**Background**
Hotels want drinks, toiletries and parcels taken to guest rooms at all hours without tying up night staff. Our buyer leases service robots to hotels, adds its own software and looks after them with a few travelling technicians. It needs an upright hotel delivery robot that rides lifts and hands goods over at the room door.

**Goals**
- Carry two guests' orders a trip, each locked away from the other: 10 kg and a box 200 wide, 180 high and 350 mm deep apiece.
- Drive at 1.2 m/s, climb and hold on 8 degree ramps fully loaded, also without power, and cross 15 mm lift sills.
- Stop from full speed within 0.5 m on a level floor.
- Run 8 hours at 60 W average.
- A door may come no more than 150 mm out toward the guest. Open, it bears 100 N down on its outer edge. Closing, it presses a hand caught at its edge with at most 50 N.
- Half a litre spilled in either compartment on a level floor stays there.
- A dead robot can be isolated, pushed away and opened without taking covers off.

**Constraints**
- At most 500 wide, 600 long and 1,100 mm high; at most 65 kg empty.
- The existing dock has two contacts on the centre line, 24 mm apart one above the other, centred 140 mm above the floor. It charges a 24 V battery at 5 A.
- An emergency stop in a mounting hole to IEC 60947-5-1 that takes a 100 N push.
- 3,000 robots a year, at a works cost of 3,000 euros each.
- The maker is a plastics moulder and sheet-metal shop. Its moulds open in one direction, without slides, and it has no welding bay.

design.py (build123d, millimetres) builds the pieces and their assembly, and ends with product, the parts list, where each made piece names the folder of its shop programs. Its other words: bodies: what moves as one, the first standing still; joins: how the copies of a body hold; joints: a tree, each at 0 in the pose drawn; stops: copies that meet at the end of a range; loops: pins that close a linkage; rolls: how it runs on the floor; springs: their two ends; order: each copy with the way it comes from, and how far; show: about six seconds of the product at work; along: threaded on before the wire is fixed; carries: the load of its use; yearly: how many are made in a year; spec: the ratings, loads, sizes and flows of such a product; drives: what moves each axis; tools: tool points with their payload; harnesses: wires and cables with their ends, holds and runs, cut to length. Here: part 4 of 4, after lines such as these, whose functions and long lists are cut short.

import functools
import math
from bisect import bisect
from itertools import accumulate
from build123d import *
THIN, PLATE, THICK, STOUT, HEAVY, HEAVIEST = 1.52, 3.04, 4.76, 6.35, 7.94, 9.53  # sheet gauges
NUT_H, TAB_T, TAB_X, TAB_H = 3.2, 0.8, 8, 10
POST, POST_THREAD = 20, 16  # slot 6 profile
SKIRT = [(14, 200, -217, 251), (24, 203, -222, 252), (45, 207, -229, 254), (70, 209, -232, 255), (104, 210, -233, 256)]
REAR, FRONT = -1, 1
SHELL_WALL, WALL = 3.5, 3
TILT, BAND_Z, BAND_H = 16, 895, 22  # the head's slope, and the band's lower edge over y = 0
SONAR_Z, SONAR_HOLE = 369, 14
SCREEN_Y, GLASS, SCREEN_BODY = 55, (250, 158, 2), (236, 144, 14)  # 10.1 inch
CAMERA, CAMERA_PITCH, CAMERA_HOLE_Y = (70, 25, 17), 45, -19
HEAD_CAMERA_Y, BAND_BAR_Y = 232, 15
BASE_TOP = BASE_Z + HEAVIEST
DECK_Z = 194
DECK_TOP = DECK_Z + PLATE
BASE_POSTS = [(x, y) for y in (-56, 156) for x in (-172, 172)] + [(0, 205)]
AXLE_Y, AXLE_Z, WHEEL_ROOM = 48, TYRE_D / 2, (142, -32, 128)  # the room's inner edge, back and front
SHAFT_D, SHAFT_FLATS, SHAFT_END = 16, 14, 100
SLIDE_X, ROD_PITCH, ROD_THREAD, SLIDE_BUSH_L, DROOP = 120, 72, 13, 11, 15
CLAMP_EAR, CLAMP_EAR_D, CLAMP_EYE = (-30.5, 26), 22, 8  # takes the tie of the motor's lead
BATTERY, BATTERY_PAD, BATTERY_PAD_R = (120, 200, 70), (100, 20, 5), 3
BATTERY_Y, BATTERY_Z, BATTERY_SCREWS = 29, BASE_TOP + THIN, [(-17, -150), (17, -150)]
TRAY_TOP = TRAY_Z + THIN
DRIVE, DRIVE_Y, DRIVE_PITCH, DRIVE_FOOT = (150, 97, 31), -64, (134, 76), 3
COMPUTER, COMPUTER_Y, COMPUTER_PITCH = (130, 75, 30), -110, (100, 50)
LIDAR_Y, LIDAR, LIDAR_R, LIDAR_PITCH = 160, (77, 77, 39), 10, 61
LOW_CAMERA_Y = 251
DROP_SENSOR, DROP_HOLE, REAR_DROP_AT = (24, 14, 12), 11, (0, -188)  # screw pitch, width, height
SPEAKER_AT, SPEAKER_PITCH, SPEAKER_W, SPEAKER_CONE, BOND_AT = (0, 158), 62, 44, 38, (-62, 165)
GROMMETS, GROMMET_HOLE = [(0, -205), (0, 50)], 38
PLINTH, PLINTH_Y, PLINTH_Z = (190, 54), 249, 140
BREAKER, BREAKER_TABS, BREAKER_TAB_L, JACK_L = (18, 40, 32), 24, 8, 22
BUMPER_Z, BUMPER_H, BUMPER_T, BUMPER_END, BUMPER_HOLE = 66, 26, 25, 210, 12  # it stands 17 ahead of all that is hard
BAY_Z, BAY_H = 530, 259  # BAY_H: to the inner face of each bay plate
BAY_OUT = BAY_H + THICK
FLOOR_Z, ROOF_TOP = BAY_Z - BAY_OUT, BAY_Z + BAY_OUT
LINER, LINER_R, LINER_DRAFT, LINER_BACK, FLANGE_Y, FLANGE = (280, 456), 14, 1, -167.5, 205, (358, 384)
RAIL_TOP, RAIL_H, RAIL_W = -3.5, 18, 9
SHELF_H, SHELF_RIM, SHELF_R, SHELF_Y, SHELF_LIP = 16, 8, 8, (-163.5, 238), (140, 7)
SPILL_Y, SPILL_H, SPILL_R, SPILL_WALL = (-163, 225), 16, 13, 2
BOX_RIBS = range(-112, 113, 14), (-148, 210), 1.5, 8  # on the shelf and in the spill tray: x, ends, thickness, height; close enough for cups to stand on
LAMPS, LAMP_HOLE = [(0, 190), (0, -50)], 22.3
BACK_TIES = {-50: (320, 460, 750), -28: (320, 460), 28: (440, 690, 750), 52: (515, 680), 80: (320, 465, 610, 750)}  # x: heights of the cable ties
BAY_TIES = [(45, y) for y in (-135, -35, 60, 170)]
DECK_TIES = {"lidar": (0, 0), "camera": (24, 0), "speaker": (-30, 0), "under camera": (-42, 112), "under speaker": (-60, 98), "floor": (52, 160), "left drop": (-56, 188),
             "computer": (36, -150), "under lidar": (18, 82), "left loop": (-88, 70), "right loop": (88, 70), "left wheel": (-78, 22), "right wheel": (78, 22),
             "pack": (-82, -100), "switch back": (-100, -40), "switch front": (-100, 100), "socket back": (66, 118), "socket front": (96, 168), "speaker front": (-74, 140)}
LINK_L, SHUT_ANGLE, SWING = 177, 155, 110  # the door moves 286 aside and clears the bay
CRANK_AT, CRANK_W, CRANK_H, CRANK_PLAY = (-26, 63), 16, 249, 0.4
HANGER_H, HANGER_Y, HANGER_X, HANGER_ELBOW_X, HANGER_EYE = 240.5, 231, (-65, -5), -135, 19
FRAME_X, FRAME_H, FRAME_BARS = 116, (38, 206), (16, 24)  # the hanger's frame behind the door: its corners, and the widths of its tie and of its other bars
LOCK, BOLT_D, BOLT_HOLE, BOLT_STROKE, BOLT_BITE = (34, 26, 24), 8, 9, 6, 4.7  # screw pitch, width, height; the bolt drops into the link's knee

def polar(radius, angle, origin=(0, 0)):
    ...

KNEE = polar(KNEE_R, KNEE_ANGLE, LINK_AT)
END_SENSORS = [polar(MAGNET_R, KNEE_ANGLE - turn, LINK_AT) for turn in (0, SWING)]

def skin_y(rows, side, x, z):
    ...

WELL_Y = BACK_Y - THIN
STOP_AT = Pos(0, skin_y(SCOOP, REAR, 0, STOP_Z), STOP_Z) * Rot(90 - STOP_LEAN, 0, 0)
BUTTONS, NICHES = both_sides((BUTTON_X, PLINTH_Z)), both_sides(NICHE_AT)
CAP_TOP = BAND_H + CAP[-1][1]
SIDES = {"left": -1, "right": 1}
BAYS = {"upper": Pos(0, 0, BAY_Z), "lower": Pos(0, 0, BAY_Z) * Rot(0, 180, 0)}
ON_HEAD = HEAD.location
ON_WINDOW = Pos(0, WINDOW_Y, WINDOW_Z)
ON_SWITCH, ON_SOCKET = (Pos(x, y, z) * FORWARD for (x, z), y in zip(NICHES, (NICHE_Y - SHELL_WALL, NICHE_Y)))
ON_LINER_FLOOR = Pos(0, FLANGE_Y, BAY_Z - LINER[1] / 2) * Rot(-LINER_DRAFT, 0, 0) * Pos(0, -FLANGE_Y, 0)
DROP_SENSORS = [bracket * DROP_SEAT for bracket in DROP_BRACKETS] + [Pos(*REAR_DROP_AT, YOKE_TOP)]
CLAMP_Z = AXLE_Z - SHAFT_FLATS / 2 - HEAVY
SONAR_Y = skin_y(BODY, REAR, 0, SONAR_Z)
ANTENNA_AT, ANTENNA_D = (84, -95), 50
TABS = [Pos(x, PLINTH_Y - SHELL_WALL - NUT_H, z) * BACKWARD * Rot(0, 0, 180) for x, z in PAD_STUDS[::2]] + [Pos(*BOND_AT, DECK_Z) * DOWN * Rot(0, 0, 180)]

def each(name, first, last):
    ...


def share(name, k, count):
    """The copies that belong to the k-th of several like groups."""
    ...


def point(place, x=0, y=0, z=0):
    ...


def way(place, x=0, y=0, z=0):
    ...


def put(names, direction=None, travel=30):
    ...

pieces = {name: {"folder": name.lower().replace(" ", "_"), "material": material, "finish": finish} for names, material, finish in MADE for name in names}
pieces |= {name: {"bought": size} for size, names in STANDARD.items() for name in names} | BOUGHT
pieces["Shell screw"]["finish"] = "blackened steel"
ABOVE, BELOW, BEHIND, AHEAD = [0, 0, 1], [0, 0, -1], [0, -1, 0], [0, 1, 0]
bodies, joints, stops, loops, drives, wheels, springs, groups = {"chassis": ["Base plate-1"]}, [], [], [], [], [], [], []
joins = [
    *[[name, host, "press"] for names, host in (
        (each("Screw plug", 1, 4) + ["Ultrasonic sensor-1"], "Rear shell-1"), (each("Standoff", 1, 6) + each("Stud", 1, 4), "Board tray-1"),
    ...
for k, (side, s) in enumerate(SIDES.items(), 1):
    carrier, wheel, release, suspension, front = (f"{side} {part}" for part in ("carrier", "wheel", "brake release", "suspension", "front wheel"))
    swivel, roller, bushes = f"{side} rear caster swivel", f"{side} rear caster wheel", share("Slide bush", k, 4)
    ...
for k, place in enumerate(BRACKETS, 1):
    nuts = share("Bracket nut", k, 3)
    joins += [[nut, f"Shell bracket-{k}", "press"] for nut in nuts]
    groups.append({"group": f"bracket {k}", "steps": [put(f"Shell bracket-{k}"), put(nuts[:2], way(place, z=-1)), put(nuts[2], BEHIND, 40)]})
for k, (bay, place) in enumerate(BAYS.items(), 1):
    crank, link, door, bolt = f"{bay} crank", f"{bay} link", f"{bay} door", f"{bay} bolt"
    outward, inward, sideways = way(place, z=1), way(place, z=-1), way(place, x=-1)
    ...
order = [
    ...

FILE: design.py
    put("Base plate-1"), put(each("Pillar", 1, 4), ABOVE), put(each("Base post", 1, 5), ABOVE, 80), put(each("Base screw", 1, 5), BELOW),
    put(each("Guide rod", 1, 4) + ["Speaker-1"], ABOVE), *[put(f"@{side} front wheel", ABOVE, 60) for side in SIDES],
    put(each("Rod screw", 1, 4) + each("Block screw", 1, 8) + each("Speaker screw", 1, 2), BELOW),
    put(each("Rebound washer", 1, 4), ABOVE, 170), *[put(f"@{side} carrier", ABOVE, 200) for side in SIDES], put(each("Wheel spring", 1, 4), ABOVE, 80),
    put("@electronics", ABOVE, 100), put(each("Board tray screw", 1, 4), ABOVE, 100), put("@yoke", ABOVE, 200), put(each("Base screw", 6, 7), BELOW),
    put("@battery", BEHIND, 360), put(each("Battery tray screw", 1, 2), ABOVE, 170),
    put("Rear skirt-1", BEHIND, 260), put("@front skirt", AHEAD, 240), put(each("Skirt screw", 1, 7), ABOVE, 170),
    put("Power board-1", ABOVE, 100), put(each("Board screw", 1, 6), ABOVE, 100),
    put("@deck", ABOVE, 80),  # with the base on a stand and its wheels hanging, the deck's weight and about 100 N press the springs down
    put(each("Base post screw", 1, 5) + each("Deck screw", 1, 4) + each("Hanger screw", 5, 8), ABOVE, 90),
    put("@drip pan", ABOVE, 220), put("Lidar hood-1", ABOVE, 80), put(each("Hood screw", 1, 3), ABOVE, 80),
    put("@cargo body", ABOVE, 60),  # a straight driver stands over its four screws, beside the liner
    *[{"put": each("Riser screw", 5, 8)[k::2], "path": [[0, 0, 20], [s * 50, 0, 0]]} for k, s in enumerate(SIDES.values())], put("Antenna-1", ABOVE),
    put("@apron", AHEAD, 280), put(each("Panel screw", 9, 10), AHEAD, 90),
    put("Front shell-1", AHEAD, 280), put(each("Panel screw", 5, 8) + each("Flange screw", 1, 4), AHEAD, 100),
    put("@head", ABOVE, 120), *[{"put": share("Head screw", k, 2), "path": [[0, 0, -20], [s * 80, 0, 0]]} for k, s in enumerate(SIDES.values(), 1)],
    put("@rear shell", BEHIND, 280), put(each("Shell screw", 1, 4) + each("Panel screw", 1, 4), BEHIND, 80), put(each("Screw plug", 1, 4), BEHIND),
]

# ======== Electrics
# Rails
#   PACK   24 V (21 to 29.4), 40 A peak   battery; it reaches nothing but the main switch, a 30 A breaker that is worked and reset from outside
#   VBAT   PACK through the main switch   power board; charged at 5 A from the two pads or at 3 A from the socket, each through a diode and self-resetting fuses
#   AUX    24 V, self-resetting 3.75 A    power switch; key switch, which frees the brakes for pushing
#   +24V   from AUX, by a transistor      converters, lamps, the servo drive's logic; the button starts it, the motion board holds it until the computer is down
#   VSAFE  +24V through the stop button   door bridges, door bolts, wheel brakes, K1's coil, precharge (1.8 A in all)
#   VMOT   VBAT through relay K1          servo drive, and from it both hub motors (14 A rated, 18 A peak); the motion board closes K1 once VMOT is precharged
#   +12V   3 A converter                  computer (and by USB the screen and three cameras), lidar
#   +5V    3 A converter                  motion board and drop sensors; the door board makes its own 5 V
# Loads and inputs
#   hub motors, Hall sensors, encoders    servo drive                   harnesses "Left wheel", "Right wheel"
#   wheel brakes, 4 W each                power board                   "Left wheel", "Right wheel", "Control link"
#   door motors, bolts, encoders, ends    door board                    "Upper door", "Lower door"
#   lamps, ultrasonic sensor              door board                    "Lamps", "Ultrasonic"
#   drop sensors, bumper, key, button     motion board                  "Floor sensors", "Rear drop sensor", "Buttons", "Base link", "Control link"
#   voltage of dock and VMOT              motion board                  "Control link"
#   charge, current, heat of the pack     motion board, by CAN          "Battery data"
#   stop button                           one contact feeds VSAFE, the other RUN to both boards and the drive; "Stop", "Body link", "Base link", "Drive bus"
# Without VSAFE the brakes hold the wheels and the bolts lock the doors. With a flat or tripped pack, a hex key frees each brake through the skirt,
# and a charger in the socket feeds VBAT, so that the robot starts and opens its doors where it stands.
# Ground is bonded to the board tray by a plated hole and to the deck by a stud of its own.
BASE_LINK = ["+24V", "+12V", "+5V", "VSAFE", "RELEASE", "GND", "GND", "BUMP", "DROP_L", "DROP_R"]
CONTROL_LINK = ["HOLD", "BUTTON", "DRIVE_ON", "BRAKE_OFF", "VMOT_SENSE", "DOCK_SENSE", "GND"]
BODY_LINK = ["+24V", "VSAFE", "CANH", "GND", "RUN", "CANL"]
DRIVE_BUS = ["CANH", "CANL", "GND", "RUN", "+24V"]
BRAKE_NETS = ["BRAKE_FEED", "BRAKE_LOW"]


def door_nets(bay):
    return [f"{bay}_M1", f"{bay}_M2", "+5V", "GND", f"{bay}_A", f"{bay}_B", "+5V", "GND", f"{bay}_SHUT", "+5V", "GND", f"{bay}_OPEN", "VSAFE", f"{bay}_BOLT"]

# Sockets: kind, place of pin 1 on the board, turn, nets
POWER_SOCKETS = {
    "J1": ("XT60", (-56, -40), 90, ["GND", "VBAT"]), "J2": ("XT60 outlet", (2, -56), 180, ["GND", "VMOT"]), "J3": ("JST VH", (-28, 12), 0, ["CHARGE", "GND"]),
    "J4": ("Micro-Fit", (42, -63), 0, BASE_LINK), "J5": ("JST XH", (-50, 66), 0, ["+12V", "GND", "GND"]), "J6": ("JST XH", (-4, 59), 0, ["PRESSED", "GND", "AUX", "KEY"]),
    "J7": ("JST PH", (22, 66), 0, ["+5V", "GND", "DROP_L", "BUMP", "GND", "+5V", "GND", "DROP_R"]), "J8": ("JST PH", (20, -66), 0, CONTROL_LINK),
    "J9": ("JST XA", (-64, -52), 0, BRAKE_NETS), "J10": ("JST XA", (61.5, -52), 0, BRAKE_NETS), "J11": ("JST VH", (-14, 12), 0, ["SOCKET", "GND"])}
MOTION_SOCKETS = {
    "J1": ("Micro-Fit", (8, 28), 0, BASE_LINK), "J2": ("JST PH", (-20, 28), 0, DRIVE_BUS), "J3": ("JST XH", (-8, -29), 0, ["+12V", "GND", "TX", "RX"]),
    "J4": ("Micro-Fit", (-33, -26), 0, BODY_LINK), "J5": ("JST XH", (-36, 28), 0, DRIVE_BUS[:3]), "J6": ("JST PH", (45, -2), 90, CONTROL_LINK),
    "J7": ("JST PH", (-45, 10), 90, ["+5V", "GND", "DROP_BACK"])}
DOOR_SOCKETS = {
    "J1": ("Micro-Fit", (-50, -36), 0, BODY_LINK), "J2": ("JST PH", (15, 38), 0, door_nets("UPPER")), "J3": ("JST PH", (-34, -38), 0, door_nets("LOWER")),
    "J4": ("JST PH", (52, -3), 90, ["+24V", "LOWER_LAMP", "+24V", "UPPER_LAMP"]), "J5": ("JST XH", (-50, 38), 0, ["+24V", "VSAFE", "+5V", "RUN"]),
    "J6": ("JST PH", (26, -38), 0, ["+5V", "GND", "SONAR"])}
COLOURS = {"GND": "black", "PACK": "red", "VBAT": "red", "VMOT": "red", "CHARGE": "red", "SOCKET": "red", "+24V": "red", "+12V": "yellow", "+5V": "orange", "CANH": "white", "CANL": "blue"}
SIGNAL_COLOURS = ["brown", "green", "violet", "grey", "white", "blue"]


def wires(nets, start, end, size, amps=0.05, first=1):
    """Pin to pin, from pin first of the one end to pin 1 of the other; amps: one figure, or one for each net that carries power."""
    return [[net, f"{start}.{first + k}", f"{end}.{k + 1}", f"{size} {COLOURS.get(net, SIGNAL_COLOURS[(first + k) % 6])}", amps.get(net, 0.05) if isinstance(amps, dict) else amps]
            for k, net in enumerate(nets)]


def socket(board, ref):
    return {"board": f"{board} board-1", "ref": ref, "keyed": "by its label and the length of its branch"}


def end_on(copy, by, at, out, across=None):
    return {"on": copy, "by": by, "at": list(at), "out": out, **({"row": across} if across else {})}


def on_tab(k):
    return end_on(f"Terminal tab-{k}", "spade 6.3", point(TABS[k - 1], TAB_X, 0, TAB_H), way(TABS[k - 1], z=1), way(TABS[k - 1], y=1))


def back_tie(x, z, off=3):
    return {"tie": "Back plate-1", "at": [x, WELL_Y - off, z], "along": ABOVE}


def deck_tie(name, z=DECK_Z - 3):
    return {"tie": "Deck-1", "at": [*DECK_TIES[name], z], "along": AHEAD}


def under_deck(name, drop=4.5):
    """A tie that is closed once the deck is on, round a bundle that was laid before."""
    return deck_tie(name, DECK_Z - drop) | {"after": "@deck"}


def harness(name, after, ends, runs, holds=None, **conductors):
    return {"name": name, "after": after, "ends": ends, "holds": holds or {}, "runs": runs, **conductors}


def cable(kind, d, start, end, amps=0):
    return {"kind": kind, "d": d, "from": start, "to": end, "amps": amps}


LEFT, RIGHT = [-1, 0, 0], [1, 0, 0]
DRIVE_TOP, PORT_Z, PACK_BACK = TRAY_TOP + DRIVE[2], DECK_TOP + 14, BATTERY_Y - BATTERY[1] / 2
PORTS_AHEAD, PORTS_BEHIND = COMPUTER_Y + COMPUTER[1] / 2, COMPUTER_Y - COMPUTER[1] / 2
SERVICE_LOOP = 380  # lets the rear shell stand 300 off, clear of the frame, while its two plugs are pulled
WHEEL_LOOP = 200  # between a tie on the carrier and one on the deck: it alone takes up the wheel's travel
harnesses = [
    harness("Battery", "Board screw-1",  # the pack is plugged last, with the main switch off
            {"pack": end_on("Battery-1", "XT60", (-10, PACK_BACK, BATTERY_Z + 53), BEHIND, RIGHT) | {"after": "Head screw-3"}, "board": socket("Power", "J1"),
             **{name: end_on("Main switch-1", "spade 6.3", point(ON_SWITCH, 0, s * BREAKER_TABS / 2, -BREAKER[2] - BREAKER_TAB_L), BEHIND, ABOVE) | {"amps": 30}
                for name, s in (("line", -1), ("load", 1))}},
            [["pack", 80, [-12, -120, 94], "fork"], {"via": ["fork", 70, [-20, -118, 152], "tape", 150, [-26, -45, 159], [-42, -5, 182], "board"], "cover": "braid"},
             {"via": ["fork", 112, [-45, -135, 174], "rear", 66, "a", 142, "b"], "cover": "braid"},
             ["b", 105, [-108, 128, 186], [-138, 136, 162], "line"], ["b", 130, [-104, 130, 178], [-128, 134, 134], "load"]],
            {"fork": {"at": [-18, -134, 130], "along": ABOVE}, "tape": {"by": "tape", "on": "Servo drive-1", "at": [-22, -80, DRIVE_TOP + 5.2], "along": AHEAD},
             "rear": under_deck("pack"), "a": under_deck("switch back"), "b": under_deck("switch front")},
            wires=wires(["GND"], "pack", "board", "AWG12 silicone", 30) + wires(["PACK"], "pack", "line", "AWG12 silicone", 30, first=2)
            + wires(["VBAT"], "board", "load", "AWG12 silicone", 30, first=2)),
    harness("Socket", "Board screw-1", {"board": socket("Power", "J11"), "socket": end_on("Charging socket-1", "spade 2.8", point(ON_SOCKET, z=-JACK_L), BEHIND, ABOVE)},
            [["board", 125, [14, 78, 168], "a", 66, "b", 130, [116, 186, 172], [130, 160, 145], "socket"]], {"a": under_deck("socket back", 3), "b": under_deck("socket front", 3)},
            wires=wires(["SOCKET", "GND"], "board", "socket", "AWG20", 3)),
    harness("Battery data", "Board screw-1", {"pack": end_on("Battery-1", "JST XH 3", (16, PACK_BACK, BATTERY_Z + 57), BEHIND, RIGHT), "motion": socket("Motion", "J5")},
            [{"via": ["pack", 100, [18, -112, 96], [26, -122, 112], "tape", 95, [40, -120, 165], [66, -130, 174], "motion"], "cover": "twisted"}],
            {"tape": {"by": "tape", "on": "Servo drive-1", "at": [26, DRIVE_Y - DRIVE[1] / 2 - 1.8, DRIVE_TOP - 8], "along": ABOVE}}, wires=wires(DRIVE_BUS[:3], "pack", "motion", "AWG24")),
    harness("Drive supply", "Board screw-1", {"board": socket("Power", "J2"), "drive": end_on("Servo drive-1", "XT60", (-2, -50, DRIVE_TOP), ABOVE, LEFT)},
            [["board", 100, [-2, -20, 179], "drive"]], wires=wires(["GND", "VMOT"], "board", "drive", "AWG12 silicone", 28)),
    harness("Base link", "Board screw-1", {"power": socket("Power", "J4"), "motion": socket("Motion", "J1")},
            [["power", 145, [58, -10, 172], [74, -55, 184], "motion"]], wires=wires(BASE_LINK, "power", "motion", "AWG20", {"+24V": 2, "VSAFE": 0.5, "+12V": 2.5, "+5V": 0.4, "GND": 2})),
    harness("Control link", "Board screw-1", {"power": socket("Power", "J8"), "motion": socket("Motion", "J6")},
            [["power", 150, [28, -6, 160], [55, -35, 186], [95, -52, 174], "motion"]], wires=wires(CONTROL_LINK, "power", "motion", "AWG26")),
    harness("Drive bus", "Board screw-1", {"motion": socket("Motion", "J2"), "drive": end_on("Servo drive-1", "JST PH 5", (36, -100, DRIVE_TOP), ABOVE, AHEAD)},
            [{"via": ["motion", 80, [58, -107, 170], "drive"], "cover": "twisted"}], wires=wires(DRIVE_BUS, "motion", "drive", "AWG24", {"+24V": 0.1, "GND": 0.1})),
    harness("Rear drop sensor", "Board screw-7", {"motion": socket("Motion", "J7"), "sensor": end_on("Drop sensor-3", "lead", point(DROP_SENSORS[2], 0, DROP_SENSOR[1] / 2, 8), AHEAD, RIGHT)},
            [["motion", 130, [80, -150, 166], [20, -164, 144], "sensor"]], wires=wires(MOTION_SOCKETS["J7"][3], "motion", "sensor", "AWG26")),
    harness("Computer", "@deck", {"motion": socket("Motion", "J3"), "computer": end_on("Computer-1", "JST XH 4", (4, PORTS_BEHIND, PORT_Z), BEHIND, RIGHT)},
            [["motion", 145, [120, -108, 178], "tie", 138, [12, -185, 178], [5, -198, DECK_Z], [4, -185, 214], "computer"]], {"tie": deck_tie("computer")},
            wires=wires(MOTION_SOCKETS["J3"][3], "motion", "computer", "AWG22", {"+12V": 2.5, "GND": 2.5})),
    harness("Floor sensors", "@deck",
            {"board": socket("Power", "J7"), "bumper": end_on("Bumper-1", "JST PH 2", (0, skin_y(SKIRT, FRONT, 0, BUMPER_Z), BUMPER_Z), BEHIND, RIGHT),
             **{side: end_on(f"Drop sensor-{k}", "lead", point(at, 0, DROP_SENSOR[1] / 2, 8), way(at, y=1), way(at, x=1)) for k, (side, at) in enumerate(zip(SIDES, DROP_SENSORS), 1)}},
            [["board", 90, [34, 130, 160], "fork"], ["fork", 130, [30, 182, 182], [-35, 170, 182], "tie", 75, [-90, 202, 184], "left"], ["fork", 95, [62, 192, 186], [94, 200, 184], "right"],
             ["fork", 125, [30, 196, 170], "post", 90, [14, 218, 80], "bumper"]],
            {"fork": deck_tie("floor"), "tie": deck_tie("left drop", DECK_Z - 2), "post": {"tie": "Base post-5", "at": [POST / 2 + 2, BASE_POSTS[-1][1] + 6, 110], "along": BELOW}},
            wires=wires(["+5V", "GND", "DROP_L"], "board", "left", "AWG26") + wires(["BUMP", "GND"], "board", "bumper", "AWG26", first=4)
            + wires(["+5V", "GND", "DROP_R"], "board", "right", "AWG26", first=6)),
    harness("Charging", "Board screw-1",
            {"board": socket("Power", "J3"), "minus": on_tab(1), "plus": on_tab(2)},
            [["board", 115, [-28, 95, 158], "fork"], ["fork", 85, [-28, 190, 166], "plus"], ["fork", 85, [-24, 192, 122], "minus"]], {"fork": {"at": [-38, 165, 146], "along": AHEAD}},
            wires=wires(["CHARGE"], "board", "plus", "AWG18", 5) + wires(["GND"], "board", "minus", "AWG18", 5, first=2)),
    harness("Buttons", "Board screw-1",
            {"board": socket("Power", "J6"),
             **{name: end_on(copy, "spade 2.8", (x, PLINTH_Y - 26, z), BEHIND, RIGHT) for name, copy, (x, z) in zip(("power", "key"), ("Push button-1", "Key switch-1"), BUTTONS)}},
            [["board", 115, [0, 145, 152], [0, 185, 130], "post"], ["post", 135, [-20, 180, 172], [-66, 180, 158], "power"], ["post", 135, [20, 180, 172], [66, 180, 158], "key"]],
            {"post": {"tie": "Base post-5", "at": [0, BASE_POSTS[-1][1] - POST / 2 - 2, 150], "along": ABOVE}},
            wires=wires(["PRESSED", "GND"], "board", "power", "AWG22") + wires(["AUX", "KEY"], "board", "key", "AWG22", 0.35, first=3)),
    harness("Lidar supply and bond", "@deck", {"board": socket("Power", "J5"), "deck": on_tab(3), "lidar": end_on("Lidar-1", "lead", (-12, LIDAR_Y - 22, DECK_TOP), BELOW, RIGHT)},
            [["board", 95, "lidar"], ["board", 80, "deck"]],
            wires=wires(["+12V", "GND"], "board", "lidar", "AWG22", 0.3) + wires(["GND"], "board", "deck", "AWG22", first=3)),
    harness("Lidar data", "Buffer-1", {"computer": end_on("Computer-1", "RJ45", (0, PORTS_AHEAD, PORT_Z), AHEAD, RIGHT), "lidar": end_on("Lidar-1", "mould", (6, LIDAR_Y - 22, DECK_TOP), BELOW)},
            [["computer", 54, "a", 105, [0, 32, 206], [*GROMMETS[1], DECK_Z], [10, 66, 184], "b", 102, [12, 118, 160], "lidar"]],
            {"a": deck_tie("lidar", DECK_TOP + 3), "b": deck_tie("under lidar")}, cables=[cable("Cat6 slim", 3.6, "computer", "lidar")]),
    harness("Low camera", "Buffer-1", {"computer": end_on("Computer-1", "USB-A", (22, PORTS_AHEAD, PORT_Z), AHEAD, RIGHT),
                                       "camera": end_on("Depth camera-1", "USB-C", (-25, LOW_CAMERA_Y - CAMERA[1], DECK_Z - CAMERA[2] / 2), BEHIND, RIGHT)},
            [["computer", 52, "a", 148, [14, 34, 205], [6, 52, DECK_Z], [-18, 80, 184], "b", 100, "camera"]], {"a": deck_tie("camera", DECK_TOP + 3), "b": deck_tie("under camera")},
            cables=[cable("USB cable", 3.5, "computer", "camera", 0.4)]),
    harness("Speaker", "@deck", {"computer": end_on("Computer-1", "JST PH 2", (-30, PORTS_AHEAD, PORT_Z), AHEAD, RIGHT),
                                 "speaker": end_on("Speaker-1", "lead", (-24, SPEAKER_AT[1] + SPEAKER_W / 2, BASE_TOP + 10), AHEAD, RIGHT)},
            [{"via": ["computer", 75, "a", 142, [-16, 36, 205], [-8, 50, DECK_Z], [-38, 72, 183], "b", 48, "c", 145, [-68, 170, 168], [-26, 206, 156], "post", 100, [-20, 204, 56], "speaker"],
              "cover": "twisted"}],
            {"a": deck_tie("speaker", DECK_TOP + 2), "b": deck_tie("under speaker", DECK_Z - 2), "c": deck_tie("speaker front", DECK_Z - 2),
             "post": {"tie": "Base post-5", "at": [-POST / 2 - 2, BASE_POSTS[-1][1] + 6, 125], "along": BELOW}},
            wires=wires(["SPK+", "SPK-"], "computer", "speaker", "AWG24", 0.9)),
    harness("Body link", "Riser screw-5", {"motion": socket("Motion", "J4"), "door": socket("Door", "J1")},
            [{"via": ["motion", 350, [115, -140, 182], [50, -156, 174], [0, -196, 172], [-6, -209, DECK_Z], [-30, -204, 260], "a", 145, "b", 120, [-48, -222, 525], "door"], "cover": "braid"}],
            {"a": back_tie(-50, 320, 4), "b": back_tie(-50, 460, 4)}, wires=wires(BODY_LINK, "motion", "door", "AWG22", {"+24V": 2, "VSAFE": 0.5, "GND": 1.5})),
    harness("Lamps", "Liner screw-1",
            {"board": socket("Door", "J4"), **{bay: end_on(f"Bay lamp-{k}", "JST PH 2", (x, LINER_BACK + SHELL_WALL - 22, BAY_Z + h), BEHIND, RIGHT) for k, (bay, (x, h)) in enumerate(zip(BAYS, LAMPS), 1)}},
            [["board", 110, [52, -208, 630], "a", 90, [25, -203, 718], "upper"], ["board", 95, [52, -208, 560], "b", 85, [25, -203, 482], "lower"]],
            {"a": back_tie(52, 680, 2), "b": back_tie(52, 515, 2)},
            wires=wires(["+24V", "LOWER_LAMP"], "board", "lower", "AWG24") + wires(["+24V", "UPPER_LAMP"], "board", "upper", "AWG24", first=3)),
    harness("Stop", "Liner screw-1", {"board": socket("Door", "J5"), "button": end_on("Stop button-1", "JST XH 4", point(STOP_AT, 0, -10.5, -30), way(STOP_AT, y=-1), RIGHT)},
            [{"via": ["board", 140, [-48, -210, 655], "a", SERVICE_LOOP, [-52, -190, 805], [-95, -140, 840], [-55, -80, 835], [-5, -140, 840], [0, -186, 875], "button"], "cover": "braid"}],
            {"a": back_tie(-50, 750)}, wires=wires(DOOR_SOCKETS["J5"][3], "board", "button", "AWG22")),
    harness("Ultrasonic", "Liner screw-1", {"board": socket("Door", "J6"), "sensor": end_on("Ultrasonic sensor-1", "JST PH 3", (0, SONAR_Y + 18, SONAR_Z), AHEAD, RIGHT)},
            [["board", 130, [30, -212, 530], "a", SERVICE_LOOP, [46, -205, 330], [36, -212, 245], [6, -205, 290], [0, -196, 355], "sensor"]], {"a": back_tie(28, 440, 2)}, wires=wires(DOOR_SOCKETS["J6"][3], "board", "sensor", "AWG26")),
    harness("Head", "Antenna-1",
            {**{name: end_on("Computer-1", by, (x, PORTS_BEHIND, PORT_Z + z), BEHIND, RIGHT)
                for name, by, x, z in (("video", "USB-C", 56, 5), ("usb1", "USB-A", 38, 5), ("usb2", "USB-A", 38, -7), ("mobile", "SMA", 56, -7), ("wifi", "SMA", 22, -7))},
             "screen": end_on("Touchscreen-1", "USB-C", point(ON_HEAD, 70, SCREEN_Y - SCREEN_BODY[1] / 2, CAP_TOP - 11), way(ON_HEAD, y=-1), RIGHT),
             "depth": end_on("Depth camera-2", "USB-C", point(ON_HEAD, 25, HEAD_CAMERA_Y - CAMERA[1], BAND_H - WALL - CAMERA[2] / 2), way(ON_HEAD, y=-1), RIGHT),
             "ceiling": end_on("Ceiling camera-1", "USB-C", point(ON_WINDOW, 15, 0, -8), RIGHT, AHEAD),
             **{name: end_on("Antenna-1", "mould", (*polar(ANTENNA_D / 2, angle, ANTENNA_AT), ROOF_TOP + 6), BEHIND) for name, angle in (("aerial1", -80), ("aerial2", -100))}},
            [*[[name, length, "fork"] for name, length in (("video", 64), ("usb1", 64), ("usb2", 80), ("mobile", 80), ("wifi", 90))], ["fork", 72, "a", 148, "b", 148, "c", 143, "d"],
             ["d", 345, [78, -175, 880], [72, -110, 958], "screen"], ["d", 485, [60, -160, 850], [30, 0, 870], "depth"], ["d", 300, [90, -180, 880], [82, -160, 960], "ceiling"],
             ["d", 122, [84, -184, 800], "aerial1"], ["d", 122, [76, -184, 800], "aerial2"]],
            {"fork": {"at": [60, -204, 258], "along": ABOVE}, **{name: back_tie(80, z, 5) for name, z in zip("abcd", BACK_TIES[80])}},
            cables=[cable("USB cable", 4, "video", "screen", 1.2), cable("USB cable", 3.5, "usb1", "depth", 0.4), cable("USB cable", 3.5, "usb2", "ceiling", 0.2),
                    cable("coax RG178", 1.8, "mobile", "aerial1"), cable("coax RG178", 1.8, "wifi", "aerial2")]),
]
for k, (side, s) in enumerate(SIDES.items(), 1):
    harnesses.append(harness(
        f"{side.title()} wheel", "Board screw-1",
        {"motor": end_on(f"Hub stator-{k}", "lead", (s * SHAFT_END, AXLE_Y, AXLE_Z), [-s, 0, 0]) | {"pitch": 0.5}, "brake": socket("Power", f"J{k + 8}"),
         "phases": end_on("Servo drive-1", "MR30", (s * 48, -44, DRIVE_TOP), ABOVE, RIGHT), "feedback": end_on("Servo drive-1", "JST PA 7", (s * 48, -26, DRIVE_TOP), ABOVE, RIGHT)},
        [{"via": ["motor", 37, "ear", WHEEL_LOOP, [s * 83, 115, 92], [s * 85, 138, 135], [s * 87, 115, 178], "loop", 51, "fork"], "cover": "sleeve"},
         ["fork", 95, [s * 62, -24, 186], "phases"], ["fork", 85, [s * 60, -12, 178], "feedback"], ["fork", 85, [s * 74, 0, 168], "brake"]],
        {"ear": {"tie": f"Axle clamp-{k}", "at": [s * (SLIDE_X + CLAMP_EAR[0] - (CLAMP_EAR_D + CLAMP_EYE) / 4), AXLE_Y + CLAMP_EAR[1], CLAMP_Z + HEAVY + 4], "along": AHEAD},
         "loop": under_deck(f"{side} loop"), "fork": under_deck(f"{side} wheel")},
        wires=wires(["U", "V", "W"], "motor", "phases", "AWG16 silicone", 14) + wires(["+5V", "GND", "HU", "HV", "HW", "A", "B"], "motor", "feedback", "AWG28 flex", first=4)
        + wires(BRAKE_NETS, "motor", "brake", "AWG24 flex", 0.17, first=11)))
for k, (bay, place) in enumerate(BAYS.items(), 1):
    nets = door_nets(bay.upper())
    ties = {"a": back_tie(28, 690, 4), "b": back_tie(28, 750, 4)} if bay == "upper" else {"a": back_tie(-28, 460, 4), "b": back_tie(-28, 320, 4)}
    lengths = (85, 63, 110) if bay == "upper" else (110, 145, 120)
    harnesses.append(harness(
        f"{bay.title()} door", "Body post screw-1",
        {"board": socket("Door", f"J{k + 1}"), "motor": end_on(f"Door motor-{k}", "JST PH 6", point(place, CRANK_AT[0] + 6, CRANK_AT[1] - 92, BAY_OUT + 13), BEHIND, RIGHT),
         "lock": end_on(f"Door lock-{k}", "lead", point(place, KNEE[0], KNEE[1] + LOCK[1] / 2, BAY_OUT + 8), AHEAD, RIGHT),
         **{name: end_on(sensor, "lead", point(place, x, y + way_out * 5.5, BAY_OUT + 2), [0, way_out, 0], RIGHT)
            for name, sensor, (x, y), way_out in zip(("shut", "open"), share("End sensor", k, 2), END_SENSORS, (-1, 1))}},
        [["board", lengths[0], point(place, 26, -212, 122 if bay == "upper" else 5), "a", lengths[1], "b", lengths[2], point(place, 36, -186, BAY_OUT + 4), "c", 135, "motor"],
         ["c", 103, "d", 98, "e", 80, "shut"], ["e", 115, point(place, 36, 120, BAY_OUT + 8), point(place, 20, 134, BAY_OUT + 8), "lock"],
         ["e", 113, "f", 115, point(place, 75, 205, BAY_OUT + 4), point(place, 112, 207, BAY_OUT + 4), "open"]],
        ties | {name: {"tie": f"Bay plate-{k}", "at": point(place, x, y, BAY_OUT + 3.5), "along": AHEAD} for name, (x, y) in zip("cdef", BAY_TIES)},
        wires=wires(nets[:6], "board", "motor", "AWG24", dict.fromkeys(nets[:2], 0.4)) + wires(nets[6:9], "board", "shut", "AWG26", first=7)
        + wires(nets[9:12], "board", "open", "AWG26", first=10) + wires(nets[12:], "board", "lock", "AWG24", 0.25, first=13)))

product = {
    "name": "Hotel delivery robot",
    "yearly": 3000,
    "pieces": pieces, "bodies": bodies, "joins": joins, "joints": joints, "stops": stops, "loops": loops, "springs": springs,
    "drives": drives, "rolls": {"along": AHEAD, "wheels": wheels}, "order": order, "harnesses": harnesses,
    "tools": [{"on": "Shelf-1", "at": [0, 35, BAY_Z + RAIL_TOP + SHELF_H + BOX_RIBS[3]], "payload_kg": 10}, {"on": "Spill tray-1", "at": point(ON_LINER_FLOOR, 0, sum(SPILL_Y) / 2, SPILL_WALL + BOX_RIBS[3]), "payload_kg": 10}],
    "carries": [{"on": ["Shelf-1"], "newtons": 100}, {"on": ["Spill tray-1"], "newtons": 100}],
    "show": [{"move": {"roll": 400}, "seconds": 1}, {"move": {"upper bolt": BOLT_STROKE, "lower bolt": BOLT_STROKE}, "seconds": 0.2},
             {"move": {"upper door": SWING, "lower door": SWING}, "seconds": 2.5}, {"move": {"upper door": 0, "lower door": 0}, "seconds": 2.5},
             {"move": {"upper bolt": 0, "lower bolt": 0}, "seconds": 0.2}, {"move": {"roll": 800}, "seconds": 1}],
    "spec": {"size": [442, 530, 1000], "grams": 55000, "volts": 24, "watts": 60, "run_hours": 8,
             "loads": [{"on": "Door hanger-1", "newtons": 100, "way": BELOW, "at": [0, HANGER_Y, BAY_Z + FRAME_H[1]]},
                       {"on": "Stop button-1", "newtons": 100, "way": way(STOP_AT, z=-1), "at": point(STOP_AT, z=20)}]},
}
